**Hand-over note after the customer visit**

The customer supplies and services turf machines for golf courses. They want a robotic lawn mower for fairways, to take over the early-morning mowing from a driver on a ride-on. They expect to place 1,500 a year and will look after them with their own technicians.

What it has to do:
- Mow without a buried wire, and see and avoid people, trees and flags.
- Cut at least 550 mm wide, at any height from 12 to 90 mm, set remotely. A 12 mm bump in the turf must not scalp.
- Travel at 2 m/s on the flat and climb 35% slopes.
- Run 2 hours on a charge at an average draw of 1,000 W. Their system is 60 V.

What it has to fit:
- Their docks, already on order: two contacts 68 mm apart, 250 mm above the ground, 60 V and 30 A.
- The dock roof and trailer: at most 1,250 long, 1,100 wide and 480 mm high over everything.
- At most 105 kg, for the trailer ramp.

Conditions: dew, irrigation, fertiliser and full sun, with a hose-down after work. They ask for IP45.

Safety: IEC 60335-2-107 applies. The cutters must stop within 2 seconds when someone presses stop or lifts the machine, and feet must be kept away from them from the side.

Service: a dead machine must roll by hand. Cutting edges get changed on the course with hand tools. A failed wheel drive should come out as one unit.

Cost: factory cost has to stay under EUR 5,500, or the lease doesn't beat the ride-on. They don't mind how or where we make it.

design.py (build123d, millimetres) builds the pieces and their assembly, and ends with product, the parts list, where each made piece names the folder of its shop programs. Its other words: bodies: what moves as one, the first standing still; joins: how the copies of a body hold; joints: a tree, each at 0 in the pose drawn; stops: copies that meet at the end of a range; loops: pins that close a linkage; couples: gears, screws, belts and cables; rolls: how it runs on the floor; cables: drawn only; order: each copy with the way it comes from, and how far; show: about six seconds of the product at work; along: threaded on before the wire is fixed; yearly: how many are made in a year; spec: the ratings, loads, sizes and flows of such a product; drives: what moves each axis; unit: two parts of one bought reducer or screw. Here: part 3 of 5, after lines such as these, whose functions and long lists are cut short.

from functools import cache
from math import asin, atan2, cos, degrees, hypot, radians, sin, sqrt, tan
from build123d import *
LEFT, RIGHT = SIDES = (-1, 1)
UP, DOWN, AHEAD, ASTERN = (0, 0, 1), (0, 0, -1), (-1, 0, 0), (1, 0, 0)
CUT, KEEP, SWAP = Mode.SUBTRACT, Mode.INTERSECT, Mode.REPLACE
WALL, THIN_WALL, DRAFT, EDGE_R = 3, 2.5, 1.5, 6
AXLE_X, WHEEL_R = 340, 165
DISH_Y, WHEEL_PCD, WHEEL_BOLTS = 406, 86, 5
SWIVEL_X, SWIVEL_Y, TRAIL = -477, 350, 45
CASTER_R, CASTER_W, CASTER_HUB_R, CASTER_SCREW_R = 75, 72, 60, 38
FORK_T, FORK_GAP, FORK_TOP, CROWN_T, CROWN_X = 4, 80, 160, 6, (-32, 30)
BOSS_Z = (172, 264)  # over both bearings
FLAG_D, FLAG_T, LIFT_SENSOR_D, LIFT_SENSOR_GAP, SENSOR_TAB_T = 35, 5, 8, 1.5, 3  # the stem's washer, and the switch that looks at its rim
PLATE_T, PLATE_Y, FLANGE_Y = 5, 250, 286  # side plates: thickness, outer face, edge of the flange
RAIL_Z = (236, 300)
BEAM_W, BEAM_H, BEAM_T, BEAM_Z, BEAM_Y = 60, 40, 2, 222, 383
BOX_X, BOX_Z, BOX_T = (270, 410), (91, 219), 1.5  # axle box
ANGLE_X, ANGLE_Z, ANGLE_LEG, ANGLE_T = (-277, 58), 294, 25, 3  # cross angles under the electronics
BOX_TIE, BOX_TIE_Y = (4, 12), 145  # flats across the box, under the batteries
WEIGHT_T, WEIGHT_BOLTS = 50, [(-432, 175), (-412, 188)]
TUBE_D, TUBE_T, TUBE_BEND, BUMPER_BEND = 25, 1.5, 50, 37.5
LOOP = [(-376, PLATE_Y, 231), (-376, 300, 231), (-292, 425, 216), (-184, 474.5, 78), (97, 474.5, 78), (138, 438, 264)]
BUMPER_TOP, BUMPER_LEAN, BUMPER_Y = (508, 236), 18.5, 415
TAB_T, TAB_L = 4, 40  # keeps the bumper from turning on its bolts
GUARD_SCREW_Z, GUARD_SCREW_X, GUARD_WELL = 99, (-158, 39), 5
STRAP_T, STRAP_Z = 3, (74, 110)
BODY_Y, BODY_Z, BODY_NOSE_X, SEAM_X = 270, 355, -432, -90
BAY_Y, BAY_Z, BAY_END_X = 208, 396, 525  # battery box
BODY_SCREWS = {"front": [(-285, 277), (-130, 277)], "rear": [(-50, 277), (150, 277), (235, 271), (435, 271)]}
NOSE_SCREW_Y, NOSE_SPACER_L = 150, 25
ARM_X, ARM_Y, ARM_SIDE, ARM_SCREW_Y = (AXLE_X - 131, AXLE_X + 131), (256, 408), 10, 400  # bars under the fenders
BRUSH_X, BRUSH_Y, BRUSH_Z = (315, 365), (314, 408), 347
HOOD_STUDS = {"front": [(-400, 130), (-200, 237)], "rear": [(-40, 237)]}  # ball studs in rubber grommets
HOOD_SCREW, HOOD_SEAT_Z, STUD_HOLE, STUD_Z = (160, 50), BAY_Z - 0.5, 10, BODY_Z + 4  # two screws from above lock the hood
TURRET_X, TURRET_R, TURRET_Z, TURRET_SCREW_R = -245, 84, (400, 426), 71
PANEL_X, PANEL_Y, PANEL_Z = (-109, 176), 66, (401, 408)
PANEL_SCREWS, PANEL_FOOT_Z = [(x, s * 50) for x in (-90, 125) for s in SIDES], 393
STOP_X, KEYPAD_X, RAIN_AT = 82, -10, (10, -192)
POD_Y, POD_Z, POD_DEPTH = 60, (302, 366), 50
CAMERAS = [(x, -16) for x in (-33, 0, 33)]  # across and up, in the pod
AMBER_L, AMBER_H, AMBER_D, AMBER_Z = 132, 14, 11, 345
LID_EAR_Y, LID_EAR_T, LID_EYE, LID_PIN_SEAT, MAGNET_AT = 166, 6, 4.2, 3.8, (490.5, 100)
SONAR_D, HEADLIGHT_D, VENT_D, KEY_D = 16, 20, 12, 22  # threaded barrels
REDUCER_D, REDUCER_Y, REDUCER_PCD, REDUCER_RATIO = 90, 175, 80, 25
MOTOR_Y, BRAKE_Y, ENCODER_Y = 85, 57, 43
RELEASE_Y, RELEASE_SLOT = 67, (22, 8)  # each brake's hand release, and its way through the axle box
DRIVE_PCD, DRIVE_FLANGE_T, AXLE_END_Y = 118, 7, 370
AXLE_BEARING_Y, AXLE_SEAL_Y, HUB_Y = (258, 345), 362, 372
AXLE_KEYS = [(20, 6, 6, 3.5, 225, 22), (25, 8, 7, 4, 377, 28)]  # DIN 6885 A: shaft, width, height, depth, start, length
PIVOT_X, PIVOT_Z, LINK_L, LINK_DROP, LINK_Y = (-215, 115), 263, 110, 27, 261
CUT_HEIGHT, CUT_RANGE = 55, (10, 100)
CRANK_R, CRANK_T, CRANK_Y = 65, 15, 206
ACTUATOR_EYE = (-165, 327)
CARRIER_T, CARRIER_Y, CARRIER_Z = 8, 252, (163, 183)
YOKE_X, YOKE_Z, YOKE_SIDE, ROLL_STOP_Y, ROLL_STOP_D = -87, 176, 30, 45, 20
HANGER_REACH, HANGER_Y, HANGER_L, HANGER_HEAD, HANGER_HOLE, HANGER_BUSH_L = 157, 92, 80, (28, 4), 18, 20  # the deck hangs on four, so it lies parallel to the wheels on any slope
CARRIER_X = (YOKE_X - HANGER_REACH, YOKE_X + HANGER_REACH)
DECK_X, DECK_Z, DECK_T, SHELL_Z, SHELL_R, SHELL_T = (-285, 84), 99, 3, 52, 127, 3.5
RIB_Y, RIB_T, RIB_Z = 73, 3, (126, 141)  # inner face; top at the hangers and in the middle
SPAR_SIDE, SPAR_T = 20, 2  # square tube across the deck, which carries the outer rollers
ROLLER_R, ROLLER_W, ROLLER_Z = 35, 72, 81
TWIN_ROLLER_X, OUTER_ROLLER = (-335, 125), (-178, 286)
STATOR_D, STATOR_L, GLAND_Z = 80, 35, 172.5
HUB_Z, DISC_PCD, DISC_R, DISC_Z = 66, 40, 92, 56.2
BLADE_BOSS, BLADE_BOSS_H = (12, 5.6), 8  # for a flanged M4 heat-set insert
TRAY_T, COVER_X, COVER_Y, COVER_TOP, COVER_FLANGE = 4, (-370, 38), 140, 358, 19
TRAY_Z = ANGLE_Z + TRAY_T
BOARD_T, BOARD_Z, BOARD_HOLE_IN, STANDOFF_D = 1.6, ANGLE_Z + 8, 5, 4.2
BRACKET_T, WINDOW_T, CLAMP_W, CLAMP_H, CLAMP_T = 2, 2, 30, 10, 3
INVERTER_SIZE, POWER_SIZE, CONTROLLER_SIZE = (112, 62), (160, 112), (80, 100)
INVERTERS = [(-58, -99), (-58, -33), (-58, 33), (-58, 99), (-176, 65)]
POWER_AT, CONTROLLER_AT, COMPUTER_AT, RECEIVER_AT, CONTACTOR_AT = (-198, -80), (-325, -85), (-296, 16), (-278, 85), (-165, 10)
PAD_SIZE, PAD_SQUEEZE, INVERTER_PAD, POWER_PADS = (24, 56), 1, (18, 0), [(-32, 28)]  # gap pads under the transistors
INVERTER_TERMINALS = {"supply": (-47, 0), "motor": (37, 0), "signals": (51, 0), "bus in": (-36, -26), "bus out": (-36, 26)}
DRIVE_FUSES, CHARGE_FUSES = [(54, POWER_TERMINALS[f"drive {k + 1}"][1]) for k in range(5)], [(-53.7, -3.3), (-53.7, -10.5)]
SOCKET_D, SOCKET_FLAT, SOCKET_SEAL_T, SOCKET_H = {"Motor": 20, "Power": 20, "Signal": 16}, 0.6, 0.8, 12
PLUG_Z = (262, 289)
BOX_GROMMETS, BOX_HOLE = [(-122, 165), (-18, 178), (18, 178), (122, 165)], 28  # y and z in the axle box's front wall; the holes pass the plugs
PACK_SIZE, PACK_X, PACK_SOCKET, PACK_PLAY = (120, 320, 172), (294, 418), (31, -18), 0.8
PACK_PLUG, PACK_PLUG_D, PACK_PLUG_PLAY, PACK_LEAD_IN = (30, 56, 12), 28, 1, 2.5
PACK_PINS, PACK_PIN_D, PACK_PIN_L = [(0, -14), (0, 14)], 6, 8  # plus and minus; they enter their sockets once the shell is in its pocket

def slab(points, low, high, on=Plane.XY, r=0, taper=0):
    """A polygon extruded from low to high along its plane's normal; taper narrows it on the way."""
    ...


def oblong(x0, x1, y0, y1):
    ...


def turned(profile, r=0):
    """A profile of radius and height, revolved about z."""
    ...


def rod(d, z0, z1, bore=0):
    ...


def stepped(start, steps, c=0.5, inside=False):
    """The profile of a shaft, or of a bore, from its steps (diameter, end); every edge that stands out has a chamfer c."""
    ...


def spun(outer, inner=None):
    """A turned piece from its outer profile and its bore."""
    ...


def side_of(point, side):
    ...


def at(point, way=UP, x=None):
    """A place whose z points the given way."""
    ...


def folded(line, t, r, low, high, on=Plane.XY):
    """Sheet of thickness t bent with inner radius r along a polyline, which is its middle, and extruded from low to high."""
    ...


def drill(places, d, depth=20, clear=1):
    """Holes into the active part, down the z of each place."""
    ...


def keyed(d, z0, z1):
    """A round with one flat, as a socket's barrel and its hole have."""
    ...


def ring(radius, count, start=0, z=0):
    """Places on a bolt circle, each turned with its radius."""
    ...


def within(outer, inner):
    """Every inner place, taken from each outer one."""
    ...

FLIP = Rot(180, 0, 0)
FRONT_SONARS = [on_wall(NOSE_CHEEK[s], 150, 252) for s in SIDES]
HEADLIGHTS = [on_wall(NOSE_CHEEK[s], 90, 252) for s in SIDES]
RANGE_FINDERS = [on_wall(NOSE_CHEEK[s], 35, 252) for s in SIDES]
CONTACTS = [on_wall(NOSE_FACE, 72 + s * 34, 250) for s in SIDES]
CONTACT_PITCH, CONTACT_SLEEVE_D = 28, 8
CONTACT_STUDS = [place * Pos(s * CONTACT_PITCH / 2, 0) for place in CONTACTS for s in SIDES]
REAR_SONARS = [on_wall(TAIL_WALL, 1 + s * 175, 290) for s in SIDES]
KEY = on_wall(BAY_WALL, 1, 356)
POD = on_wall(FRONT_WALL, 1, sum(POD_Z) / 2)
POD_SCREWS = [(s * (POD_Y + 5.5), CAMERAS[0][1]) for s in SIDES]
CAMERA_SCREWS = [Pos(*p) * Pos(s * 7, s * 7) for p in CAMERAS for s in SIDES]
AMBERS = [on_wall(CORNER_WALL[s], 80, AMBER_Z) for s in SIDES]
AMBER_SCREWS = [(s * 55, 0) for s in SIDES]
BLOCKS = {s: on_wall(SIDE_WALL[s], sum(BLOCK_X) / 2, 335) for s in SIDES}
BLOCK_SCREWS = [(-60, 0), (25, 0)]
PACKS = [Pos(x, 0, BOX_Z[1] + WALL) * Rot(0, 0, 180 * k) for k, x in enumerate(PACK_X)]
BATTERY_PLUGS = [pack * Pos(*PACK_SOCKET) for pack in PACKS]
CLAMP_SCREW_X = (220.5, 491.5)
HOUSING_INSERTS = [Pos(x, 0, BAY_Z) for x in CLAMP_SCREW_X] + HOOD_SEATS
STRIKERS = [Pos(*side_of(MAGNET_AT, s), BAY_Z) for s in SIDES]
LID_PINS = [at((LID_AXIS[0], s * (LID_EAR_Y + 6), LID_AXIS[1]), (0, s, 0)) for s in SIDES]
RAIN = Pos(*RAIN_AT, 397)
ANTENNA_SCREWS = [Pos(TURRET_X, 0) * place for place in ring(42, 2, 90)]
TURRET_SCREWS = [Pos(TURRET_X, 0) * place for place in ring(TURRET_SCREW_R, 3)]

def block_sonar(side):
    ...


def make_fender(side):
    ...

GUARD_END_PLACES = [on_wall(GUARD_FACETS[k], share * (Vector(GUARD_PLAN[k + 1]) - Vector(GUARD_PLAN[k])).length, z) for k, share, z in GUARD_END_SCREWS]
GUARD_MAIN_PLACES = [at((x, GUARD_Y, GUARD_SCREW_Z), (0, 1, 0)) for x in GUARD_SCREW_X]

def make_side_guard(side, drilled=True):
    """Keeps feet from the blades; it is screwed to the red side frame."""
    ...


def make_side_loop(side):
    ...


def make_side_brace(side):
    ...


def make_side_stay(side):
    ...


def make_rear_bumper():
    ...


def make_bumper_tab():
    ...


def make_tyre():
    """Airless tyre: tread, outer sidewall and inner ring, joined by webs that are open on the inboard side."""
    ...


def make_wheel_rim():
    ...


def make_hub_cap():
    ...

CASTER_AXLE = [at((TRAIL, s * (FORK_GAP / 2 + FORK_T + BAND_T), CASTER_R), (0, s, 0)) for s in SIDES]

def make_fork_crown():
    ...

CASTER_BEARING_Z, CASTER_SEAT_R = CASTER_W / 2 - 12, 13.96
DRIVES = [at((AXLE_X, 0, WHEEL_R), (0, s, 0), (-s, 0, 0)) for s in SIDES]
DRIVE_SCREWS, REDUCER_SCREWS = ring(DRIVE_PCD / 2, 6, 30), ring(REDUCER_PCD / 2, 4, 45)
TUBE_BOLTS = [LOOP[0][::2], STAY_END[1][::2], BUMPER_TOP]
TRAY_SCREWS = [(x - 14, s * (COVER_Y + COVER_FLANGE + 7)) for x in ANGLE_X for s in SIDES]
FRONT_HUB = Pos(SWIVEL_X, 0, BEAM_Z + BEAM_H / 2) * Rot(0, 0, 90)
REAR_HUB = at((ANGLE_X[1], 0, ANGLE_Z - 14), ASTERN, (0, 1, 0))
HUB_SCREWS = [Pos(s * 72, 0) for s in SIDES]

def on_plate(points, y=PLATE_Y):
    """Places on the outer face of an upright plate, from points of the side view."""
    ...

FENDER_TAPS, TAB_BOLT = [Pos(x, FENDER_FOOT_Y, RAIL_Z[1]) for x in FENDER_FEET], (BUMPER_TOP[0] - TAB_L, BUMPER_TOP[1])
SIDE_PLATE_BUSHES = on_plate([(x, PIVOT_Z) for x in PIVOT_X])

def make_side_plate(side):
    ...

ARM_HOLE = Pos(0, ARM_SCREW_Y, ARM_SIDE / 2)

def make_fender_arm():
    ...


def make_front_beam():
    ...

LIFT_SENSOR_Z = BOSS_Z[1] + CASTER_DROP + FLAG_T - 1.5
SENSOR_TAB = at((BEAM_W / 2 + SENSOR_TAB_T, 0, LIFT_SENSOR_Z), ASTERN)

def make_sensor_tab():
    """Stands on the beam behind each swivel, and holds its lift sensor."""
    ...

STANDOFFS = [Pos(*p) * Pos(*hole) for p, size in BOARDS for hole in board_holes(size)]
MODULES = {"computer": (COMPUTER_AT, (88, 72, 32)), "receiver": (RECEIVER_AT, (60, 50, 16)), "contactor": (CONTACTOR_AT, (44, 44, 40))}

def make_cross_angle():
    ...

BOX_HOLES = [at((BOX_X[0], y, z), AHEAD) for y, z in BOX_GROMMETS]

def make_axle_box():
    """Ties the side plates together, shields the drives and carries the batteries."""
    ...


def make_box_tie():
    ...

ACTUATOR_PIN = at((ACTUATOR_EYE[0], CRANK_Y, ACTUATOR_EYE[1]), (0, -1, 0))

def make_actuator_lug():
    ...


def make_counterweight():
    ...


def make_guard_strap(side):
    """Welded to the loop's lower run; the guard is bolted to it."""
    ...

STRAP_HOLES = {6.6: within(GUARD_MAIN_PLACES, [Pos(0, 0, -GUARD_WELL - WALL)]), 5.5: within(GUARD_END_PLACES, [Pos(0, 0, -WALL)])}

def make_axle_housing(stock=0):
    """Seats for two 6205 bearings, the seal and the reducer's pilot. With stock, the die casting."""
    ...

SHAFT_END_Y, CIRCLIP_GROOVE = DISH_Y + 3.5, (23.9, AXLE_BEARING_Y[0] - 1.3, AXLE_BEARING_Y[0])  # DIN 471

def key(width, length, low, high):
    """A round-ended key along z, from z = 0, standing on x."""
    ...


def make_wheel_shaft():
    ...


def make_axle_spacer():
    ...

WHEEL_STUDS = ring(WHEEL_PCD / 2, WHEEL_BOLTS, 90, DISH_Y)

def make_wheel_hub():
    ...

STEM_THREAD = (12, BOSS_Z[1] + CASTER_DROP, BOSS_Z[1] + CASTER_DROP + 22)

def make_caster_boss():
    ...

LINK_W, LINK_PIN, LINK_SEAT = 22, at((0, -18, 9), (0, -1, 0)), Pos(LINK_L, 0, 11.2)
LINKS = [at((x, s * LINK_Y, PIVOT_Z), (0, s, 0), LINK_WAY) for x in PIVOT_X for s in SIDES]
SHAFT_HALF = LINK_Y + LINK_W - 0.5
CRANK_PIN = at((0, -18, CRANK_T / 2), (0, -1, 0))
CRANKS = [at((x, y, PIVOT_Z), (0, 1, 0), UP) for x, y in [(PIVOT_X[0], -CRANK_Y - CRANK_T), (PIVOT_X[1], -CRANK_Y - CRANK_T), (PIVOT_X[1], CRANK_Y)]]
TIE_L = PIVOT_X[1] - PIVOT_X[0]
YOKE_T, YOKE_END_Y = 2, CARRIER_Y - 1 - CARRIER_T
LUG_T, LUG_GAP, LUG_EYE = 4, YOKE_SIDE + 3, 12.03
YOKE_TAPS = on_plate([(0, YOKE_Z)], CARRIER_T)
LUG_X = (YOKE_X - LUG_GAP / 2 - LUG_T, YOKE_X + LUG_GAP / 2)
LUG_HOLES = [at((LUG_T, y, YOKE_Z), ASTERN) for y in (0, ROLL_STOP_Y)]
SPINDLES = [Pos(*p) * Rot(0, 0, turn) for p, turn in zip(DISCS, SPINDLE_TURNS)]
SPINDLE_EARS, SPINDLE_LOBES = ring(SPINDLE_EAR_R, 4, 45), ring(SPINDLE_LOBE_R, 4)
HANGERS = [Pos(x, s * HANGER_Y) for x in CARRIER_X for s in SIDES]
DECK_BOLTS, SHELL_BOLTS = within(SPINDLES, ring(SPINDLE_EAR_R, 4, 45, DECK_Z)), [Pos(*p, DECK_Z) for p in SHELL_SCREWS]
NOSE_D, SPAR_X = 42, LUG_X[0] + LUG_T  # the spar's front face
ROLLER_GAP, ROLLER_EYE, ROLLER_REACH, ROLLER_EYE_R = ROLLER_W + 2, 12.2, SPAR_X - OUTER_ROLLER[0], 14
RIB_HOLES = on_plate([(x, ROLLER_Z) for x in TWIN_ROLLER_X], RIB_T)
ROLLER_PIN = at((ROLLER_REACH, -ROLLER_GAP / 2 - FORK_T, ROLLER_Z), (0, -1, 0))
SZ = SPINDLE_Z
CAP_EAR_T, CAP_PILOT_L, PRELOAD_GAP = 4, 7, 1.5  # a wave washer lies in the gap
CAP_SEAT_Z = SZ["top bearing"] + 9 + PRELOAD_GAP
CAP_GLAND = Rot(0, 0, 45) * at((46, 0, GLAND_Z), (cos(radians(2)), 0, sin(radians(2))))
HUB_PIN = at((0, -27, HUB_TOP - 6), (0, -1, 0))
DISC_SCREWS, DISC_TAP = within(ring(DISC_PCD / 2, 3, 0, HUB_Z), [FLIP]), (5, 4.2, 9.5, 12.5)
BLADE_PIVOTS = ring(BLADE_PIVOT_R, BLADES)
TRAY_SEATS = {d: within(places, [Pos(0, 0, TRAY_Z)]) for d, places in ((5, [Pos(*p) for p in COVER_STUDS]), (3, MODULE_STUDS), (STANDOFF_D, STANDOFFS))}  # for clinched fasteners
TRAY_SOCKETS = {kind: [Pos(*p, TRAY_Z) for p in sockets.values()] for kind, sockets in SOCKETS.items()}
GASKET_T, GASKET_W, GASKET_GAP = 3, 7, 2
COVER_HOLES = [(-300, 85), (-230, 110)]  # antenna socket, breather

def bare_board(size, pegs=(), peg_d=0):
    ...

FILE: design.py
def make_inverter_board():
    x, y = INVERTER_TERMINALS["motor"]
    return bare_board(INVERTER_SIZE, [(x + 3, y + s * 10.9) for s in SIDES], 3)  # pegs of the Mega-Fit header


def make_power_board():
    return bare_board(POWER_SIZE, DRIVE_FUSES + CHARGE_FUSES, 2.4)  # pegs of the ATO fuse holders


def make_controller_board():
    return bare_board(CONTROLLER_SIZE)


def make_camera_bracket():
    """Backs the body's wall, so that the three cameras stay in line."""
    (x, y), z = POD_SCREWS[1], BRACKET_T
    with BuildPart() as part:
        add(slab(oblong(-x - 7, x + 7, y - 13, y + 13), 0, z, r=4))
        drill([Pos(*p, z) for p in CAMERAS], 8)
        drill([Pos(*p, z) for p in POD_SCREWS], 4)
        drill(CAMERA_SCREWS, 2.9, 1, z)
    return part.part


def make_camera_window():
    with BuildPart() as part:
        add(slab(oblong(-48, 48, -8, 8), 0, WINDOW_T, r=4))
    return part.part


CONTACT_T, CONTACT_SINK = 4, 9
CONTACT_HOLES = [Pos(s * CONTACT_PITCH / 2, 0, CONTACT_T) for s in SIDES]


def make_charge_contact():
    with BuildPart() as part:
        add(slab(oblong(-24, 24, -10, 10), 0, CONTACT_T, r=4))
        with Locations(*CONTACT_HOLES):
            CounterSinkHole(2.25, CONTACT_SINK / 2, counter_sink_angle=90)
    return part.part


CLAMP_ENDS, CLAMP_HOLES = (CLAMP_SCREW_X[0] - 9, CLAMP_SCREW_X[1] + 9), [Pos(x, 0, BAY_Z + CLAMP_T) for x in CLAMP_SCREW_X]


def make_pack_clamp():
    half = CLAMP_W / 2
    with BuildPart() as part:
        add(slab(oblong(*CLAMP_ENDS, -half, half), BAY_Z, BAY_Z + CLAMP_H))
        add(slab(oblong(*CLAMP_ENDS, CLAMP_T - half, half - CLAMP_T), BAY_Z + CLAMP_T, BAY_Z + CLAMP_H), mode=CUT)
        drill(CLAMP_HOLES, 5.5)
    return part.part


# ======================================================================== Bought parts, to their catalogue sizes

def unit(*solids, less=()):
    with BuildPart() as part:
        add(list(solids))
        if less:
            add(list(less), mode=CUT)
    return part.part


def hexagon(flats, z0, z1):
    return slab([tuple(p.position)[:2] for p in ring(flats / sqrt(3), 6)], z0, z1)


def block(length, width, z0, z1, r=0):
    return slab(oblong(-length / 2, length / 2, -width / 2, width / 2), z0, z1, r=r)


def shank(d, length):
    return [(0, -length), (d / 2 - d / 10, -length), (d / 2, d / 10 - length), (d / 2, 0)]


@cache
def cap_screw(d, length):
    head, socket = {2.5: (4.5, 2), 3: (5.5, 2.5), 4: (7, 3), 5: (8.5, 4), 6: (10, 5), 8: (13, 6), 10: (16, 8)}[d]
    return unit(turned([*shank(d, length), (head / 2, 0), (head / 2, 0.9 * d), (0.45 * head, d), (0, d)]), less=[hexagon(socket, 0.45 * d, d)])


@cache
def button_screw(d, length):
    head, socket = {5: (9.5, 3), 6: (10.5, 4)}[d]
    return unit(turned([*shank(d, length), (head / 2, 0), (head / 2, 0.1 * d), (0.35 * head, 0.45 * d, 2.5), (0.24 * head, 0.55 * d), (0, 0.55 * d)]),
                less=[hexagon(socket, 0.15 * d, d)])


def sunk_screw(length):
    return unit(turned([*shank(4, length)[:3], (2, -2.48), (4.48, 0), (0, 0)]), less=[hexagon(2.5, -1.8, 0)])


@cache
def tapping_screw(d, length):
    head, high = 1.9 * d, 0.83 * d
    return unit(turned([(0, -length), (d / 10, -length), (d / 2, 0.8 * d - length), (d / 2, 0), (head / 2, 0), (head / 2, high / 2), (head / 3, high),
                        (0, high)]),
                less=[block(d, d / 5, high / 2, high), block(d / 5, d, high / 2, high)])


@cache
def shoulder_screw(d, shoulder, thread, tail, head, high, socket):
    """z = 0 is the end of the shoulder."""
    return unit(turned([*shank(thread, tail), (d / 2, 0), (d / 2, shoulder), (head / 2, shoulder), (head / 2, shoulder + high - 0.6),
                        (head / 2 - 0.6, shoulder + high), (0, shoulder + high)]),
                less=[hexagon(socket, shoulder + high * 0.3, shoulder + high)])


def nut(d, flats, high, collar=0):
    return unit(hexagon(flats, 0, high), rod(0.9 * flats, 0, high + collar), less=[rod(d, 0, high + collar)])


@cache
def lock_nut(d):
    return nut(d, *{3: (5.5, 2.4, 1.6), 4: (7, 3.2, 1.8), 5: (8, 4.7, 1.5), 6: (10, 5.2, 1.8), 8: (13, 6.8, 2.4), 12: (18, 10.8, 3.6)}[d])


NUT_FLANGE_D, NUT_FLANGE_T, FLANGE_NUT_H, FLANGE_NUT_COLLAR = 11.8, 1, 5, 2.1  # DIN 6926 M5


def flange_nut():
    return unit(nut(5, 8, FLANGE_NUT_H, FLANGE_NUT_COLLAR), rod(NUT_FLANGE_D, 0, NUT_FLANGE_T, 5))


CLINCH_HEAD_T, CLINCH_BITE, CLINCH_GRIP = 0.6, 0.14, 1.5


def clinch_pin(d, length):
    """Head and ribbed neck of a self-clinching fastener; the ribs bite into the sheet."""
    return spun(stepped(-CLINCH_HEAD_T, [(d + 1.5, 0), (d + CLINCH_BITE, CLINCH_GRIP), (d, length)], 0.2))


def pin(d, length, bore=0):
    return spun(stepped(0, [(d, length)], d / 10), [(bore / 2, 0), (bore / 2, length)])


LUG_REACH, LUG_BARREL = 8.5, 11


def ring_terminal():
    """Bent square; its barrel stands along z."""
    return unit(slab(oblong(-4, LUG_REACH, -4, 4), 0, 1, r=3), Pos(LUG_REACH, 0) * rod(6.4, 0, LUG_BARREL), less=[rod(4.3, 0, 1)])


def clevis_pin(grip):
    """12 mm, with a groove for a DIN 6799 clip; z = 0 is under the head."""
    return unit(spun(stepped(-grip - 3.2, [(11.97, 0), (17, 3)])), less=[rod(13, -grip - 1.15, -grip, 9)])


def open_ring(bore, outside, t, mouth):
    return unit(rod(outside, 0, t, bore), less=[slab(oblong(0, outside, -mouth / 2, mouth / 2), 0, t)])


BEARINGS = {6001: (12, 17.1, 28, 8), 6002: (15, 20.4, 32, 9), 6004: (20, 27, 42, 12), 6205: (25, 33.6, 52, 15)}


def ball_track(number, play=0):
    """The groove of the inner ring, in which the row of balls runs; the balls are drawn as one with the outer ring."""
    _, race, _, width = BEARINGS[number]
    r, z = race / 2 + play, width / 2
    return [(r, 0), (r, z - 2 + play), (r - 1, z - 1 + play), (r - 1, z + 1 - play), (r, z + 2 - play), (r, width)]


def inner_ring(number):
    bore, _, _, width = BEARINGS[number]
    return spun(ball_track(number), stepped(0, [(bore, width)], 0.3, True))


def outer_ring(number):
    _, _, outside, width = BEARINGS[number]
    return spun(stepped(0, [(outside, width)], 0.3), ball_track(number, 0.05))


def lip_seal(shaft, outside):
    return turned([(shaft / 2, 1), (shaft / 2 + 1.5, 0), (outside / 2 - 0.4, 0), (outside / 2, 0.4), (outside / 2, 7), (outside / 2 - 1.5, 7),
                   (outside / 2 - 1.5, 2), (shaft / 2 + 2, 2), (shaft / 2 + 2, 6), (shaft / 2, 5)])


def o_ring(bore, cord):
    with BuildPart() as part:
        Torus((bore + cord) / 2, cord / 2)
    return part.part


def bush(bore, outside, length, flange=0, flange_t=0):
    """From z = 0 down; a flange stands on z = 0."""
    return spun([(outside / 2 - 0.3, -length), (outside / 2, 0.5 - length), (outside / 2, 0), *([(flange / 2, 0), (flange / 2, flange_t)] if flange else [])],
                [(bore / 2, -length), (bore / 2, flange_t)])


def gland(d):
    flats, high, bore = {12: (15, 22, 7.2), 16: (19, 25, 10)}[d]
    return unit(rod(d, -8, 0), hexagon(flats, 0, 3.5),
                turned([(0, 0), (0.4 * flats, 0), (0.4 * flats, 5.5), (0.555 * flats, 5.5), (0.555 * flats, high - 5), (0.4 * flats, high), (0, high)]),
                less=[rod(bore, -8, high)])


def end_plug(d, wall, length):
    r = d / 2 - wall + 0.045
    return turned([(r - 2, -length), (r - 0.5, -length), (r, 1 - length), (r, 0), (d / 2, 0), (d / 2 - 0.5, 2, 1), (0, 2), (0, 0), (r - 2, 0)])


def grommet(hole, t, bore, lip=2):
    return spun([(hole / 2 + lip - 1, -t - 2), (hole / 2 + lip, -t), (hole / 2, -t), (hole / 2, 0), (hole / 2 + 3, 0), (hole / 2 + 2, 2.5)],
                [(bore / 2, -t - 2), (bore / 2, 2.5)])


def sensor(d, bezel, depth, face):
    """A sealed round sensor, lamp or vent on a threaded barrel."""
    return turned([(0, -depth), (d / 2 - 0.5, -depth), (d / 2, 1 - depth), (d / 2, 0), (bezel / 2, 0), (bezel / 2 - 1, 1.6), (face / 2, 1.6),
                   (face / 2 - 0.4, 1), (0, 1)])


SOCKET_L = TRAY_Z + SOCKET_SEAL_T - PLUG_Z[1] + 5  # the plug's coupling nut takes the last 5


def socket(d):
    """Goes through the bay's floor from inside, with its pigtail; z = 0 is under its flange."""
    return unit(keyed(d, -SOCKET_L, 0), rod(d + 7, 0, 3), rod(d - 2, 3, SOCKET_H))


def plug(d):
    """z = 0 is the mouth of its coupling nut."""
    length = PLUG_Z[1] - PLUG_Z[0]
    return spun(stepped(-length, [(d - 6, 7 - length), (d, -12), (d + 4, 0)], 1), [(0, -length), (0, -5), (d / 2, -5), (d / 2, 0)])


def antenna_socket():
    """With the angled plug of the antenna's lead on it."""
    return unit(rod(VENT_D, -9, 0), hexagon(16, 0, 3), rod(10, 3, 14))


def battery_plug():
    length, width, high = PACK_PLUG
    return unit(block(length, width, 0, high - PACK_LEAD_IN, 5), slab(oblong(-length / 2, length / 2, -width / 2, width / 2), high - PACK_LEAD_IN, high, r=5, taper=45),
                keyed(PACK_PLUG_D, -14, 0), *[Pos(*p) * rod(PACK_PIN_D, high - 1, high + PACK_PIN_L) for p in PACK_PINS])


def hanger():
    """A levelling foot, upside down; z = 0 is under its plate."""
    d, t = HANGER_HEAD
    return unit(turned([*shank(8, HANGER_L), (d / 2, 0), (d / 2, t - 1), (d / 2 - 1, t), (0, t)]), less=[hexagon(4, -1, t)])


def ball_stud():
    """z = 0 is the top of its collar."""
    return unit(turned([(0, 9), (1, 9), (2.4, 6), (2.4, 0), (5, 0), (5, -1.5), (3, -1.5), (3, -9), (4, -10.5, 2), (4, -12.5, 2), (2, -15), (0, -15)]))


def wave_washer(bore, outside, high):
    """Its crests are drawn 0.1 into what they press on."""
    crests = [(8 * k - 20, high * (k % 2)) for k in range(6)]
    return unit(rod(outside, -1, high + 1, bore) & folded(crests, 0.3, 3, -outside, outside, Plane.XZ))


def threads(places, d, pitch, depth, male=False):
    return [{"male": male, "d": d, "pitch": pitch, "from": list(p.position), "to": list((p * Pos(0, 0, -depth)).position)} for p in places]


def holes(places, d, depth):
    return [p * rod(d, -depth, 0) for p in places]


REDUCER_FRONT, REDUCER_BACK = within(REDUCER_SCREWS, [Pos(0, 0, PLATE_Y)]), within(ring(REDUCER_PCD / 2, 4, 0, REDUCER_Y), [FLIP])
MOTOR_BACK, BRAKE_BACK = within(ring(28, 3, 90, MOTOR_Y), [FLIP]), within(ring(18, 2, 0, BRAKE_Y), [FLIP])
RELEASE_TAPS = [at((s * 40, 0, RELEASE_Y), (s, 0, 0)) for s in SIDES]


def reducer_case():
    return unit(spun(stepped(REDUCER_Y, [(REDUCER_D, PLATE_Y), (60, PLATE_Y + 3)]),
                     stepped(REDUCER_Y, [(50, REDUCER_Y + 6), (68, PLATE_Y - 12), (41, PLATE_Y + 3)], inside=True)),
                less=holes(REDUCER_FRONT, 6, 12) + holes(REDUCER_BACK, 5, 12))


def reducer_carrier():
    d, width, high, depth, start, _ = AXLE_KEYS[0]
    return unit(spun(stepped(start - 26, [(67, PLATE_Y - 12.5), (40, PLATE_Y + 3)])),
                less=[rod(18.6, start - 26, start - 13.5), rod(d, start - 4, PLATE_Y + 3),
                      slab(oblong(0, d / 2 - depth + high + 0.3, -width / 2, width / 2), start - 4, PLATE_Y + 3)])


def reducer_sun():
    return unit(spun(stepped(REDUCER_Y + 4, [(28, REDUCER_Y + 22), (18, AXLE_KEYS[0][4] - 14)])), less=[rod(14, REDUCER_Y, REDUCER_Y + 26)])


def motor_stator():
    outer = stepped(MOTOR_Y, [(70, REDUCER_Y - 6), (REDUCER_D, REDUCER_Y), (49.9, REDUCER_Y + 3)])
    return unit(spun(outer, stepped(MOTOR_Y, [(10.1, MOTOR_Y + 12), (39, REDUCER_Y - 12), (14.1, REDUCER_Y + 3)], inside=True)),
                less=holes(MOTOR_BACK, 4, 10) + holes(within(REDUCER_BACK, [Pos(0, 0, 6)]), 5.5, 6))


def motor_rotor():
    return spun(stepped(BRAKE_Y - 3, [(10, MOTOR_Y + 12.5), (38, REDUCER_Y - 12.5), (14, REDUCER_Y + 25)]))


def brake_coil():
    return unit(spun(stepped(BRAKE_Y, [(80, MOTOR_Y)]), stepped(BRAKE_Y, [(14, MOTOR_Y - 7), (48, MOTOR_Y)], inside=True)),
                less=holes(within(MOTOR_BACK, [Pos(0, 0, 28)]), 4.5, 28) + holes(BRAKE_BACK, 3, 8) + holes(RELEASE_TAPS, 6, 10))


def release_lever():
    return turned([*shank(6, 8), (3, 44), (6, 44), (8, 62, 4), (0, 62)])


def encoder():
    return unit(rod(44, ENCODER_Y, BRAKE_Y), less=[rod(16, BRAKE_Y - 7, BRAKE_Y), *holes(within(BRAKE_BACK, [Pos(0, 0, 14)]), 3.4, 14)])


def frameless_stator():
    z = SZ["stator"]
    return turned([(24, z), (26, z), (26, z - 7, 3), (37, z - 7, 3), (37, z), (STATOR_D / 2, z), (STATOR_D / 2, z + STATOR_L), (37, z + STATOR_L),
                   (37, z + STATOR_L + 7, 3), (26, z + STATOR_L + 7, 3), (26, z + STATOR_L), (24, z + STATOR_L)])


EYE_W, ACTUATOR_Y = 12, CRANK_Y - 6.25
CRANK_TIP = Vector(PIVOT_X[1], ACTUATOR_Y, PIVOT_Z + CRANK_R)
ACTUATOR_BASE = Vector(ACTUATOR_EYE[0], ACTUATOR_Y, ACTUATOR_EYE[1])
ACTUATOR_WAY, ACTUATOR_L = (CRANK_TIP - ACTUATOR_BASE).normalized(), (CRANK_TIP - ACTUATOR_BASE).length


def actuator_part(profile, eye_z, neck):
    eye = at((0, -EYE_W / 2, eye_z), (0, 1, 0))
    return unit(profile, eye * rod(24, 0, EYE_W), block(16, EYE_W, eye_z, eye_z + neck), less=[eye * rod(12.1, 0, EYE_W)])


def actuator_case():
    return actuator_part(unit(spun(stepped(18, [(40, 120), (34, 212)], 2)), less=[rod(20.1, 105, 212)]), 0, 19)


def actuator_rod():
    return actuator_part(spun(stepped(145, [(20, ACTUATOR_L - 25)], 1)), ACTUATOR_L, -26)


def battery_pack():
    length, width, high = PACK_SIZE
    grips = [Pos(0, s * 90) * block(70, 90, high - 24, high, 10) - Pos(0, s * 90) * block(70, 22, high - 10, high) for s in SIDES]
    ribs = [Pos(s * length / 2, y) * block(3, 14, 20, high - 30) for s in SIDES for y in range(-120, 121, 40)]
    a, b = (size / 2 + PACK_PLUG_PLAY for size in PACK_PLUG[:2])
    pocket = [slab(oblong(-a, a, -b, b), 0, PACK_PLUG[2] + 1.5, r=4), slab(oblong(-a, a, -b, b), 1.5, 0, r=4, taper=-45),
              *[Pos(*p) * rod(PACK_PIN_D, 0, PACK_PLUG[2] + PACK_PIN_L + 2) for p in PACK_PINS]]
    return unit(block(length, width, 0, high, 12), less=[*grips, *ribs, *within([Pos(*PACK_SOCKET)], pocket)])


def module(name):
    length, width, high = MODULES[name][1]
    fins = [Pos(0, y) * block(length, 4, high - 12, high) for y in range(-28, 29, 8)] if name == "computer" else []
    return unit(block(length, width, 0, high, 4), block(length + 20, 14, 0, 3, 4),
                less=[*fins, *holes([Pos(s * (length / 2 + 5), 0, 3) for s in SIDES], 3.4, 3)])


def sensor_hub():
    return unit(block(130, 28, 0, 18, 3), block(156, 16, 0, 3, 4), less=holes(within(HUB_SCREWS, [Pos(0, 0, 3)]), 4.5, 3))


CAMERA_TAPS, ANTENNA_TAPS = [Pos(s * 7, s * 7) * FLIP for s in SIDES], within([Pos(-TURRET_X, 0)], within(ANTENNA_SCREWS, [FLIP]))


def camera():
    return unit(block(22, 22, 0, 24, 2), turned([(0, 0), (7, 0), (7, 45), (5, 45), (4.5, 44), (0, 44.5)]), less=holes(CAMERA_TAPS, 2.5, 6))


def antenna():
    return unit(turned([(0, 0), (55, 0), (55, 7, 2), (44, 15, 12), (0, 15)]), less=holes(ANTENNA_TAPS, 4, 7))


def keypad():
    keys = [Pos(x, y) * block(13, 13, 0, 1.6, 3) for x in (18, 36, 54) for y in (-30, -10, 10, 30)]
    return unit(block(140, 92, 0, 1, 6), Pos(-32, 0) * block(56, 76, 0, 1.6, 2), *keys)


def brush():
    length = BRUSH_Y[1] - BRUSH_Y[0]
    return unit(block(12, length + 14, -3, 0, 3), block(5, length - 14, -16, 0), less=holes([Pos(0, s * length / 2) for s in SIDES], 4, 3))


# ======================================================================== Where every copy stands

def lifted(places, z):
    return within(places, [Pos(0, 0, z)])


def under(places, z=0):
    """The same places turned over, z further down."""
    return within(places, [Pos(0, 0, -z) * FLIP])


def on_side(places, side):
    """Places of round parts and holes on either side, from those on the right."""
    return [at(side_of(tuple(p.position), side), side_of(tuple(Plane(p).z_dir), side)) for p in places]


def mirrored(places):
    return on_side(places, LEFT) + on_side(places, RIGHT)


def pairs(points, z=0):
    return [Pos(*side_of(p, s), z) for p in points for s in SIDES]


HERE = [Pos()]
SWIVELS = [Pos(SWIVEL_X, s * SWIVEL_Y) for s in SIDES]
CASTER_WHEELS = [at((SWIVEL_X + TRAIL, s * SWIVEL_Y, CASTER_R), (0, s, 0), ASTERN) for s in SIDES]
CASTER_HALVES = within(CASTER_WHEELS, [Pos(), Rot(0, 180, 0)])
FORKS = [Pos(SPAR_X, s * OUTER_ROLLER[1]) * Rot(0, 0, 180) for s in SIDES]
ROLLER_PINS, TWIN_PINS = within(FORKS, [ROLLER_PIN]), within([Pos(0, RIB_Y)], RIB_HOLES)
YOKE = Pos(YOKE_X, 0, YOKE_Z)
ROLL_PINS = within([Pos(LUG_X[1], 0)], LUG_HOLES)
ROLL_GRIP, ROLLER_GRIP, TWIN_GRIP = LUG_GAP + 2 * LUG_T + 0.8, ROLLER_GAP + 2 * FORK_T + 0.8, 2 * (RIB_Y + RIB_T) + 0.8
TIE_ROD = at((PIVOT_X[0], 1.2 - CRANK_Y, PIVOT_Z + CRANK_R), (0, 1, 0), ASTERN)
ACTUATOR = at(ACTUATOR_BASE, ACTUATOR_WAY, Vector(0, 1, 0).cross(ACTUATOR_WAY))
TUBE_ENDS = mirrored(on_plate(TUBE_BOLTS[:2])) + mirrored(on_plate(TUBE_BOLTS[2:]))
NOSE_POSTS = pairs([(SWIVEL_X, NOSE_SCREW_Y)], BEAM_Z + BEAM_H / 2)
STOP = Pos(STOP_X, 0, PANEL_Z[1])
BLADE_EYES = within(SPINDLES, BLADE_PIVOTS)
BUMPER_TABS = [at((BUMPER_TOP[0], s * PLATE_Y, BUMPER_TOP[1]), (0, s, 0), AHEAD) for s in SIDES]
FENDER_ARMS = [Pos(x, 0, RAIL_Z[1] - PLATE_T - ARM_SIDE / 2) * Rot(0, 0, 90 - 90 * s) for s in SIDES for x in ARM_X]
PLATE_BOLTS = [Pos(*p, TRAY_Z) for p in TRAY_SCREWS]
ANTENNA_SOCKET, BREATHER = (Pos(*p, COVER_TOP) for p in COVER_HOLES)
SLEEVE_FLANGE_T, CONE_T = 1.5, 1.2

SLEEVE_TOPS = under(CONTACT_STUDS, WALL + SLEEVE_FLANGE_T)
CHARGE_LUGS = [place * Rot(0, 0, -90) for place in SLEEVE_TOPS[1:3]]
CONTACT_WASHERS = SLEEVE_TOPS[::3] + lifted(CHARGE_LUGS, 1)
STUD_SEATS = pairs(HOOD_STUDS["front"] + HOOD_STUDS["rear"], BODY_Z)
SENSOR_TABS = within(SWIVELS, [SENSOR_TAB])
LIFT_SENSOR_L = 30
SIDE_SONARS = [BLOCKS[s] * block_sonar(s) for s in SIDES]

PLACES = {
    # frame
    "Axle box": HERE, "Left side plate": HERE, "Right side plate": HERE, "Actuator lug": HERE,
    "Front beam": [Pos(SWIVEL_X, 0, BEAM_Z)], "Caster boss": SWIVELS,
    "Cross angle": [Pos(x, 0, ANGLE_Z) for x in ANGLE_X],
    "Counterweight": [Pos(0, s * (PLATE_Y - PLATE_T - WEIGHT_T / 2)) for s in SIDES], "Weight bolt": mirrored(on_plate(WEIGHT_BOLTS)),
    "Box grommet": BOX_HOLES, "Box tie": [Pos(AXLE_X, s * BOX_TIE_Y, BOX_Z[1] - BOX_TIE[1] / 2) for s in SIDES], "Fender arm": FENDER_ARMS,
    "Sensor tab": SWIVELS,
    # red frames and guards
    **{f"{side} {name}": HERE for side in ("Left", "Right") for name in ("side loop", "side brace", "side stay", "guard strap", "side guard", "fender")},
    "Rear bumper": HERE, "Tube insert": under(TUBE_ENDS), "Tube bolt": under(TUBE_ENDS, PLATE_T),
    "Bumper tab": BUMPER_TABS, "Tab bolt": within(BUMPER_TABS, [Pos(TAB_L, 0, TAB_T)]), "Tab nut": under(within(BUMPER_TABS, [Pos(TAB_L, 0)]), PLATE_T),
    "Tube cap": mirrored([at(LOOP[-1], Vector(LOOP[-1]) - Vector(LOOP[-2]))]),
    "Guard washer": mirrored(lifted(GUARD_MAIN_PLACES, -GUARD_WELL)), "Guard screw": mirrored(lifted(GUARD_MAIN_PLACES, 1.6 - GUARD_WELL)),
    "Guard end screw": mirrored(GUARD_END_PLACES),
    "Guard nut": under(mirrored(STRAP_HOLES[6.6]), STRAP_T), "Guard end nut": under(mirrored(STRAP_HOLES[5.5]), STRAP_T),
    "Fender screw": mirrored(lifted(FENDER_TAPS, WALL)), "Arm screw": under(within(FENDER_ARMS, [ARM_HOLE]), ARM_SIDE),
    "Wheel brush": [Pos(x, s * sum(BRUSH_Y) / 2, BRUSH_Z) for s in SIDES for x in BRUSH_X],
    "Brush screw": under([Pos(x, s * y, BRUSH_Z) for s in SIDES for x in BRUSH_X for y in BRUSH_Y], 3),
    # wheel drives
    **dict.fromkeys(["Axle housing", "Wheel shaft", "Axle spacer", "Wheel hub", "Wheel rim", "Tyre", "Hub cap", "Reducer case", "Reducer carrier", "Reducer sun",
                     "Wheel motor stator", "Wheel motor rotor", "Wheel brake", "Wheel encoder"], DRIVES),
    **dict.fromkeys(["Axle bearing inner", "Axle bearing outer"], within(DRIVES, [Pos(0, 0, y) for y in AXLE_BEARING_Y])),
    "Axle seal": under(lifted(DRIVES, AXLE_SEAL_Y + 7)), "Axle circlip": lifted(DRIVES, AXLE_BEARING_Y[0] - 1.2), "Pilot ring": lifted(DRIVES, PLATE_Y + 4),
    "Reducer key": lifted(DRIVES, AXLE_KEYS[0][4]), "Hub key": lifted(DRIVES, AXLE_KEYS[1][4]),
    "Hub washer": lifted(DRIVES, DISH_Y + 4), "Hub screw": lifted(DRIVES, DISH_Y + 9),
    "Wheel sleeve": lifted(within(DRIVES, WHEEL_STUDS), 7), "Wheel bolt": lifted(within(DRIVES, WHEEL_STUDS), 8.5),
    "Drive screw": lifted(within(DRIVES, DRIVE_SCREWS), PLATE_Y + DRIVE_FLANGE_T), "Reducer screw": lifted(within(DRIVES, REDUCER_FRONT), DRIVE_FLANGE_T),
    "Motor screw": lifted(within(DRIVES, REDUCER_BACK), 6), "Brake screw": lifted(within(DRIVES, MOTOR_BACK), MOTOR_Y - BRAKE_Y),
    "Encoder screw": lifted(within(DRIVES, BRAKE_BACK), BRAKE_Y - ENCODER_Y),
    "Brake disc": lifted(DRIVES, MOTOR_Y - 6.5), "Encoder magnet": lifted(DRIVES, BRAKE_Y - 5.5),
    "Brake release": [DRIVES[0] * RELEASE_TAPS[1], DRIVES[1] * RELEASE_TAPS[0]],
    # casters
    **dict.fromkeys(["Fork crown", "Caster band", "Caster stem", "Caster spacer"], SWIVELS),
    "Fork cheek": within(SWIVELS, [Pos(0, -FORK_GAP / 2 - FORK_T), Pos(0, FORK_GAP / 2)]),
    **dict.fromkeys(["Swivel bearing inner", "Swivel bearing outer"], within(SWIVELS, [Pos(0, 0, BOSS_Z[0]), Pos(0, 0, BOSS_Z[1] - 12)])),
    "Stem washer": lifted(SWIVELS, STEM_THREAD[1]), "Stem nut": lifted(SWIVELS, STEM_THREAD[1] + FLAG_T),
    "Lift sensor": within(SWIVELS, [at((FLAG_D / 2 + LIFT_SENSOR_GAP, 0, LIFT_SENSOR_Z), AHEAD)]), "Lift sensor nut": SENSOR_TABS + under(SENSOR_TABS, SENSOR_TAB_T),
    "Caster axle": CASTER_WHEELS, "Caster tread": CASTER_WHEELS, "Caster half": CASTER_HALVES, "Caster axle screw": within(SWIVELS, CASTER_AXLE),
    **dict.fromkeys(["Caster bearing inner", "Caster bearing outer"], lifted(CASTER_HALVES, CASTER_BEARING_Z)),
    "Caster screw": within(CASTER_HALVES, ring(CASTER_SCREW_R, 3, 60, 3)),
    # lift
    "Shaft bush": mirrored(SIDE_PLATE_BUSHES), "Cross shaft": [Pos(x, 0, PIVOT_Z) for x in PIVOT_X], "Crank": CRANKS, "Lift link": LINKS,
    "Crank pin": lifted(within(CRANKS, [CRANK_PIN]), -34), "Link pin": lifted(within(LINKS, [LINK_PIN]), -34),
    "Shaft cap": lifted(LINKS, SHAFT_HALF - LINK_Y), "Link bush": within(LINKS, [LINK_SEAT]),
    "Link screw": within(LINKS, [Pos(LINK_L, 0, CARRIER_Y + CARRIER_T - LINK_Y)]),
    "Tie rod": [TIE_ROD], "Tie bush": under([TIE_ROD, TIE_ROD * Pos(TIE_L, 0)]), "Tie screw": within(CRANKS[:2], [Pos(CRANK_R, 0, CRANK_T)]),
    "Actuator case": [ACTUATOR], "Actuator rod": [ACTUATOR], "Actuator screw": [ACTUATOR_PIN, *under([CRANKS[2] * Pos(CRANK_R, 0)])],
    "Actuator nut": under([ACTUATOR_PIN], PLATE_T),
    "Carrier bar": [Pos(0, -CARRIER_Y - CARRIER_T), Pos(0, CARRIER_Y)], "Carrier tube": [Pos(x, 0, sum(CARRIER_Z) / 2) for x in CARRIER_X],
    # float and deck
    "Yoke tube": [YOKE], "Yoke end": [Pos(YOKE_X, -YOKE_END_Y - CARRIER_T), Pos(YOKE_X, YOKE_END_Y)],
    "Yoke screw": mirrored(within([Pos(YOKE_X, YOKE_END_Y)], YOKE_TAPS)),
    "Yoke bush": [YOKE * at((s * YOKE_SIDE / 2, 0, 0), (s, 0, 0)) for s in SIDES],
    "Deck plate": HERE, "Deck shell": HERE, "Deck lug": [Pos(x, 0) for x in LUG_X], "Roll pin": ROLL_PINS, "Roller fork": FORKS, "Roller pin": ROLLER_PINS,
    "Deck rib": [Pos(0, -RIB_Y - RIB_T), Pos(0, RIB_Y)], "Deck spar": [Pos(SPAR_X + SPAR_SIDE / 2, 0, DECK_Z + SPAR_SIDE / 2)], "Twin pin": TWIN_PINS,
    "Pin clip": [at((p * Pos(0, 0, -grip - 1.1)).position, Plane(p).z_dir, DOWN)
                 for pins, grip in ((ROLL_PINS, ROLL_GRIP), (ROLLER_PINS, ROLLER_GRIP), (TWIN_PINS, TWIN_GRIP)) for p in pins],
    "Deck roller": lifted(ROLLER_PINS, -ROLLER_GAP / 2 - FORK_T) + within(TWIN_PINS, [Pos(0, 0, s * (ROLLER_W / 2 + 0.3) - RIB_Y - RIB_T) for s in SIDES]),
    "Shell screw": under(SHELL_BOLTS, DECK_T + SHELL_T), "Shell nut": SHELL_BOLTS,
    "Hanger": lifted(HANGERS, CARRIER_Z[1]), "Hanger bush": lifted(HANGERS, DECK_Z + HANGER_BUSH_L), "Hanger nut": lifted(HANGERS, DECK_Z + HANGER_BUSH_L),
    # spindles
    **dict.fromkeys(["Spindle housing", "Spindle cap", "Spindle shaft", "Blade hub", "Cutting disc", "Blade motor stator"], SPINDLES),
    **dict.fromkeys(["Spindle bearing inner", "Spindle bearing outer"], within(SPINDLES, [Pos(0, 0, SZ["bearing"]), Pos(0, 0, SZ["top bearing"])])),
    "Blade motor rotor": lifted(SPINDLES, SZ["stator"]), "Spindle seal": lifted(SPINDLES, SZ["seal"]), "Cap ring": lifted(SPINDLES, SZ["cap"] - 0.65),
    "Wave washer": lifted(SPINDLES, CAP_SEAT_Z - PRELOAD_GAP),
    "Spindle gland": within(SPINDLES, [CAP_GLAND]), "Cap screw": lifted(within(SPINDLES, SPINDLE_LOBES), SZ["cap"] + CAP_EAR_T),
    "Spindle screw": lifted(within(SPINDLES, SPINDLE_EARS), SZ["floor"]),
    "Spindle nut": under(DECK_BOLTS, DECK_T), "Hub pin": lifted(within(SPINDLES, [HUB_PIN]), -47), "Disc screw": lifted(within(SPINDLES, DISC_SCREWS), 4),
    "Blade insert": lifted(BLADE_EYES, DISC_Z + BLADE_BOSS_H), "Blade screw": under(lifted(BLADE_EYES, DISC_Z)), "Blade": lifted(BLADE_EYES, CUT_HEIGHT),
    # electronics bay
    "Electronics plate": HERE, "Electronics cover": HERE, "Bay gasket": [Pos(0, 0, TRAY_Z - (GASKET_T - GASKET_GAP) / 2)],
    "Plate screw": PLATE_BOLTS, "Plate nut": under(PLATE_BOLTS, TRAY_T + ANGLE_T),
    **{f"{kind} socket": lifted(places, SOCKET_SEAL_T) for kind, places in TRAY_SOCKETS.items()},
    **{f"{kind} plug": lifted(places, PLUG_Z[1] - TRAY_Z) for kind, places in TRAY_SOCKETS.items()},
    "Socket seal": TRAY_SOCKETS["Motor"] + TRAY_SOCKETS["Power"], "Socket nut": under(TRAY_SOCKETS["Motor"] + TRAY_SOCKETS["Power"], TRAY_T),
    "Signal seal": TRAY_SOCKETS["Signal"], "Signal nut": under(TRAY_SOCKETS["Signal"], TRAY_T),
    "Cover stud": lifted(TRAY_SEATS[5], -TRAY_T), "Cover nut": lifted(TRAY_SEATS[5], GASKET_GAP + WALL), "Module stud": lifted(TRAY_SEATS[3], -TRAY_T),
    "Module nut": lifted(TRAY_SEATS[3], 3),
    "Standoff": lifted(STANDOFFS, ANGLE_Z), "Board screw": lifted(STANDOFFS, BOARD_Z + BOARD_T),
    "Inverter board": [Pos(*p, BOARD_Z) for p in INVERTERS],
    "Thermal pad": [Pos(*p, TRAY_Z) * Pos(*INVERTER_PAD) for p in INVERTERS] + [Pos(*POWER_AT, TRAY_Z) * Pos(*p) * Rot(0, 0, 90) for p in POWER_PADS],
    "Power board": [Pos(*POWER_AT, BOARD_Z)], "Controller board": [Pos(*CONTROLLER_AT, BOARD_Z)],
    "Vision computer": [Pos(*COMPUTER_AT, TRAY_Z)], "RTK receiver": [Pos(*RECEIVER_AT, TRAY_Z)], "Contactor": [Pos(*CONTACTOR_AT, TRAY_Z)],
    "Cover seal": [ANTENNA_SOCKET, BREATHER], "Antenna socket": lifted([ANTENNA_SOCKET], 0.8),
    "Breather": lifted([BREATHER], 0.8),
    "Sensor hub": [FRONT_HUB, REAR_HUB], "Front hub screw": lifted(within([FRONT_HUB], HUB_SCREWS), 3),
    "Rear hub screw": lifted(within([REAR_HUB], HUB_SCREWS), 3),
    "Rear hub nut": under(within([REAR_HUB], HUB_SCREWS), ANGLE_T),
    # body
    **dict.fromkeys(["Front body", "Rear housing", "Hood", "Control panel", "Battery lid", "Pack clamp"], HERE),
    "Body screw": under(pairs(BODY_SCREWS["front"] + BODY_SCREWS["rear"], RAIL_Z[1]), PLATE_T),
    "Nose spacer": NOSE_POSTS, "Nose screw": under(NOSE_POSTS, BEAM_T),
    "Hood grommet": STUD_SEATS, "Hood stud": lifted(STUD_SEATS, STUD_Z - BODY_Z), "Hood screw": pairs([HOOD_SCREW], PANEL_Z[0] + 2), "Housing insert": HOUSING_INSERTS,
    **dict.fromkeys(["Turret", "Antenna"], [Pos(TURRET_X, 0, TURRET_Z[0])]),
    "Turret screw": under(lifted(TURRET_SCREWS, TURRET_Z[0]), WALL), "Antenna screw": under(lifted(ANTENNA_SCREWS, TURRET_Z[0]), WALL),
    "Panel screw": under([Pos(*p, PANEL_FOOT_Z) for p in PANEL_SCREWS], WALL), "Keypad": [Pos(KEYPAD_X, 0, PANEL_Z[1])],
    "Stop switch": [STOP], "Stop button": [STOP], "Panel nut": under([STOP], 2) + under([KEY], WALL), "Rain sensor": [RAIN],
    "Key switch": [KEY], "Key": [KEY],
    "Camera pod": [POD], "Camera window": [POD * Pos(*CAMERAS[1], POD_DEPTH - THIN_WALL - WINDOW_T)], "Camera bracket": lifted([POD], -WALL - BRACKET_T),
    "Camera": [POD * Pos(p) for p in CAMERAS],
    "Camera screw": under(within([POD], CAMERA_SCREWS), WALL + BRACKET_T), "Pod screw": under([POD * Pos(p) for p in POD_SCREWS], WALL + BRACKET_T),
    "Amber lens": AMBERS, "Amber lamp": lifted(AMBERS, AMBER_D - 3.6), "Amber screw": under(within(AMBERS, [Pos(p) for p in AMBER_SCREWS]), WALL),
    "Left sensor block": [BLOCKS[LEFT]], "Right sensor block": [BLOCKS[RIGHT]],
    "Block screw": under(within(BLOCKS.values(), [Pos(p) for p in BLOCK_SCREWS]), WALL),
    "Sonar": FRONT_SONARS + SIDE_SONARS + REAR_SONARS, "Range finder": RANGE_FINDERS, "Headlight": HEADLIGHTS,
    "Sensor nut": under(FRONT_SONARS + REAR_SONARS + RANGE_FINDERS, WALL) + under(SIDE_SONARS, THIN_WALL), "Headlight nut": under(HEADLIGHTS, WALL),
    "Vent nut": under([BREATHER, ANTENNA_SOCKET, RAIN], WALL),
    "Charge contact": CONTACTS, "Contact screw": lifted(CONTACT_STUDS, CONTACT_T), "Contact sleeve": under(CONTACT_STUDS, WALL),
    "Charge terminal": CHARGE_LUGS, "Contact washer": CONTACT_WASHERS, "Terminal nut": lifted(CONTACT_WASHERS, CONE_T),
    "Battery plug": lifted(BATTERY_PLUGS, SOCKET_SEAL_T), "Battery plug seal": BATTERY_PLUGS, "Battery plug nut": under(BATTERY_PLUGS, WALL),
    "Battery pack": PACKS, "Clamp pad": [Pos(x, 0, BAY_Z - 3) for x in PACK_X], "Clamp screw": CLAMP_HOLES,
    "Lid pin": lifted(LID_PINS, -12), "Lid magnet": pairs([MAGNET_AT], BAY_Z + 4.2), "Lid striker": STRIKERS, "Lid gasket": [Pos(0, 0, BAY_Z)],
}


def copies(name, piece):
    return [place * piece for place in PLACES[name]]


if __name__ == "__main__":
    assembly = Compound(children=[
        *copies("Axle box", make_axle_box()),  # Axle box
        *copies("Left side plate", make_side_plate(LEFT)),  # Left side plate
        *copies("Right side plate", make_side_plate(RIGHT)),  # Right side plate
        *copies("Front beam", make_front_beam()),  # Front beam
        *copies("Cross angle", make_cross_angle()),  # Cross angle
        *copies("Actuator lug", make_actuator_lug()),  # Actuator lug
        *copies("Box tie", make_box_tie()),  # Box tie
        *copies("Fender arm", make_fender_arm()),  # Fender arm
        *copies("Caster boss", make_caster_boss()),  # Caster boss
        *copies("Sensor tab", make_sensor_tab()),  # Sensor tab
        *copies("Counterweight", make_counterweight()),  # Counterweight
        *copies("Weight bolt", cap_screw(8, 20)),  # Weight bolt
        *copies("Box grommet", grommet(BOX_HOLE, BOX_T, 9.5)),  # Box grommet
        *copies("Left side loop", make_side_loop(LEFT)),  # Left side loop
        *copies("Left side brace", make_side_brace(LEFT)),  # Left side brace
        *copies("Left side stay", make_side_stay(LEFT)),  # Left side stay
        *copies("Left guard strap", make_guard_strap(LEFT)),  # Left guard strap
        *copies("Left side guard", make_side_guard(LEFT)),  # Left side guard
        *copies("Left fender", make_fender(LEFT)),  # Left fender
        *copies("Right side loop", make_side_loop(RIGHT)),  # Right side loop
        *copies("Right side brace", make_side_brace(RIGHT)),  # Right side brace
        *copies("Right side stay", make_side_stay(RIGHT)),  # Right side stay
        *copies("Right guard strap", make_guard_strap(RIGHT)),  # Right guard strap
        *copies("Right side guard", make_side_guard(RIGHT)),  # Right side guard
        *copies("Right fender", make_fender(RIGHT)),  # Right fender
        *copies("Rear bumper", make_rear_bumper()),  # Rear bumper
        *copies("Bumper tab", make_bumper_tab()),  # Bumper tab
        *copies("Tab bolt", cap_screw(6, 20)),  # Tab bolt
        *copies("Tab nut", lock_nut(6)),  # Tab nut
        *copies("Tube insert", rod(21.9, -18, 0, 10)),  # Tube insert
        *copies("Tube bolt", cap_screw(10, 20)),  # Tube bolt
        *copies("Tube cap", end_plug(TUBE_D, TUBE_T, 12)),  # Tube cap
        *copies("Guard washer", rod(12, 0, 1.6, 6.4)),  # Guard washer
        *copies("Guard screw", button_screw(6, 16)),  # Guard screw
        *copies("Guard nut", lock_nut(6)),  # Guard nut
        *copies("Guard end screw", button_screw(5, 14)),  # Guard end screw
        *copies("Guard end nut", lock_nut(5)),  # Guard end nut
        *copies("Fender screw", button_screw(5, 8)),  # Fender screw
        *copies("Arm screw", tapping_screw(4.8, 22)),  # Arm screw
        *copies("Wheel brush", brush()),  # Wheel brush
        *copies("Brush screw", tapping_screw(3.5, 13)),  # Brush screw
        *copies("Axle housing", make_axle_housing()),  # Axle housing
        *copies("Wheel shaft", make_wheel_shaft()),  # Wheel shaft
        *copies("Axle spacer", make_axle_spacer()),  # Axle spacer
        *copies("Wheel hub", make_wheel_hub()),  # Wheel hub
        *copies("Axle bearing inner", inner_ring(6205)),  # Axle bearing inner
        *copies("Axle bearing outer", outer_ring(6205)),  # Axle bearing outer
        *copies("Axle seal", lip_seal(32, 52)),  # Axle seal
        *copies("Axle circlip", open_ring(CIRCLIP_GROOVE[0], 30, 1.2, 4)),  # Axle circlip
        *copies("Pilot ring", o_ring(55, 2.5)),  # Pilot ring
        *copies("Reducer key", key(6, 22, 6.5, 12.5)),  # Reducer key
        *copies("Hub key", key(8, 28, 8.5, 15.5)),  # Hub key
        *copies("Hub washer", rod(32, 0, 5, 8.4)),  # Hub washer
        *copies("Hub screw", cap_screw(8, 20)),  # Hub screw
        *copies("Reducer case", reducer_case()),  # Reducer case
        *copies("Reducer carrier", reducer_carrier()),  # Reducer carrier
        *copies("Reducer sun", reducer_sun()),  # Reducer sun
        *copies("Wheel motor stator", motor_stator()),  # Wheel motor stator
        *copies("Wheel motor rotor", motor_rotor()),  # Wheel motor rotor
        *copies("Wheel brake", brake_coil()),  # Wheel brake
        *copies("Brake disc", rod(46, 0, 6, 10)),  # Brake disc
        *copies("Brake release", release_lever()),  # Brake release
        *copies("Wheel encoder", encoder()),  # Wheel encoder
        *copies("Encoder magnet", rod(6, 0, 2.5)),  # Encoder magnet
        *copies("Drive screw", cap_screw(5, 12)),  # Drive screw
        *copies("Reducer screw", cap_screw(6, 16)),  # Reducer screw
        *copies("Motor screw", cap_screw(5, 16)),  # Motor screw
        *copies("Brake screw", cap_screw(4, 35)),  # Brake screw
        *copies("Encoder screw", cap_screw(3, 20)),  # Encoder screw
        *copies("Wheel rim", make_wheel_rim()),  # Wheel rim
        *copies("Tyre", make_tyre()),  # Tyre
        *copies("Hub cap", make_hub_cap()),  # Hub cap
        *copies("Wheel sleeve", bush(8.4, 12, 7, 16, 1.5)),  # Wheel sleeve
        *copies("Wheel bolt", cap_screw(8, 20)),  # Wheel bolt
        *copies("Fork crown", make_fork_crown()),  # Fork crown
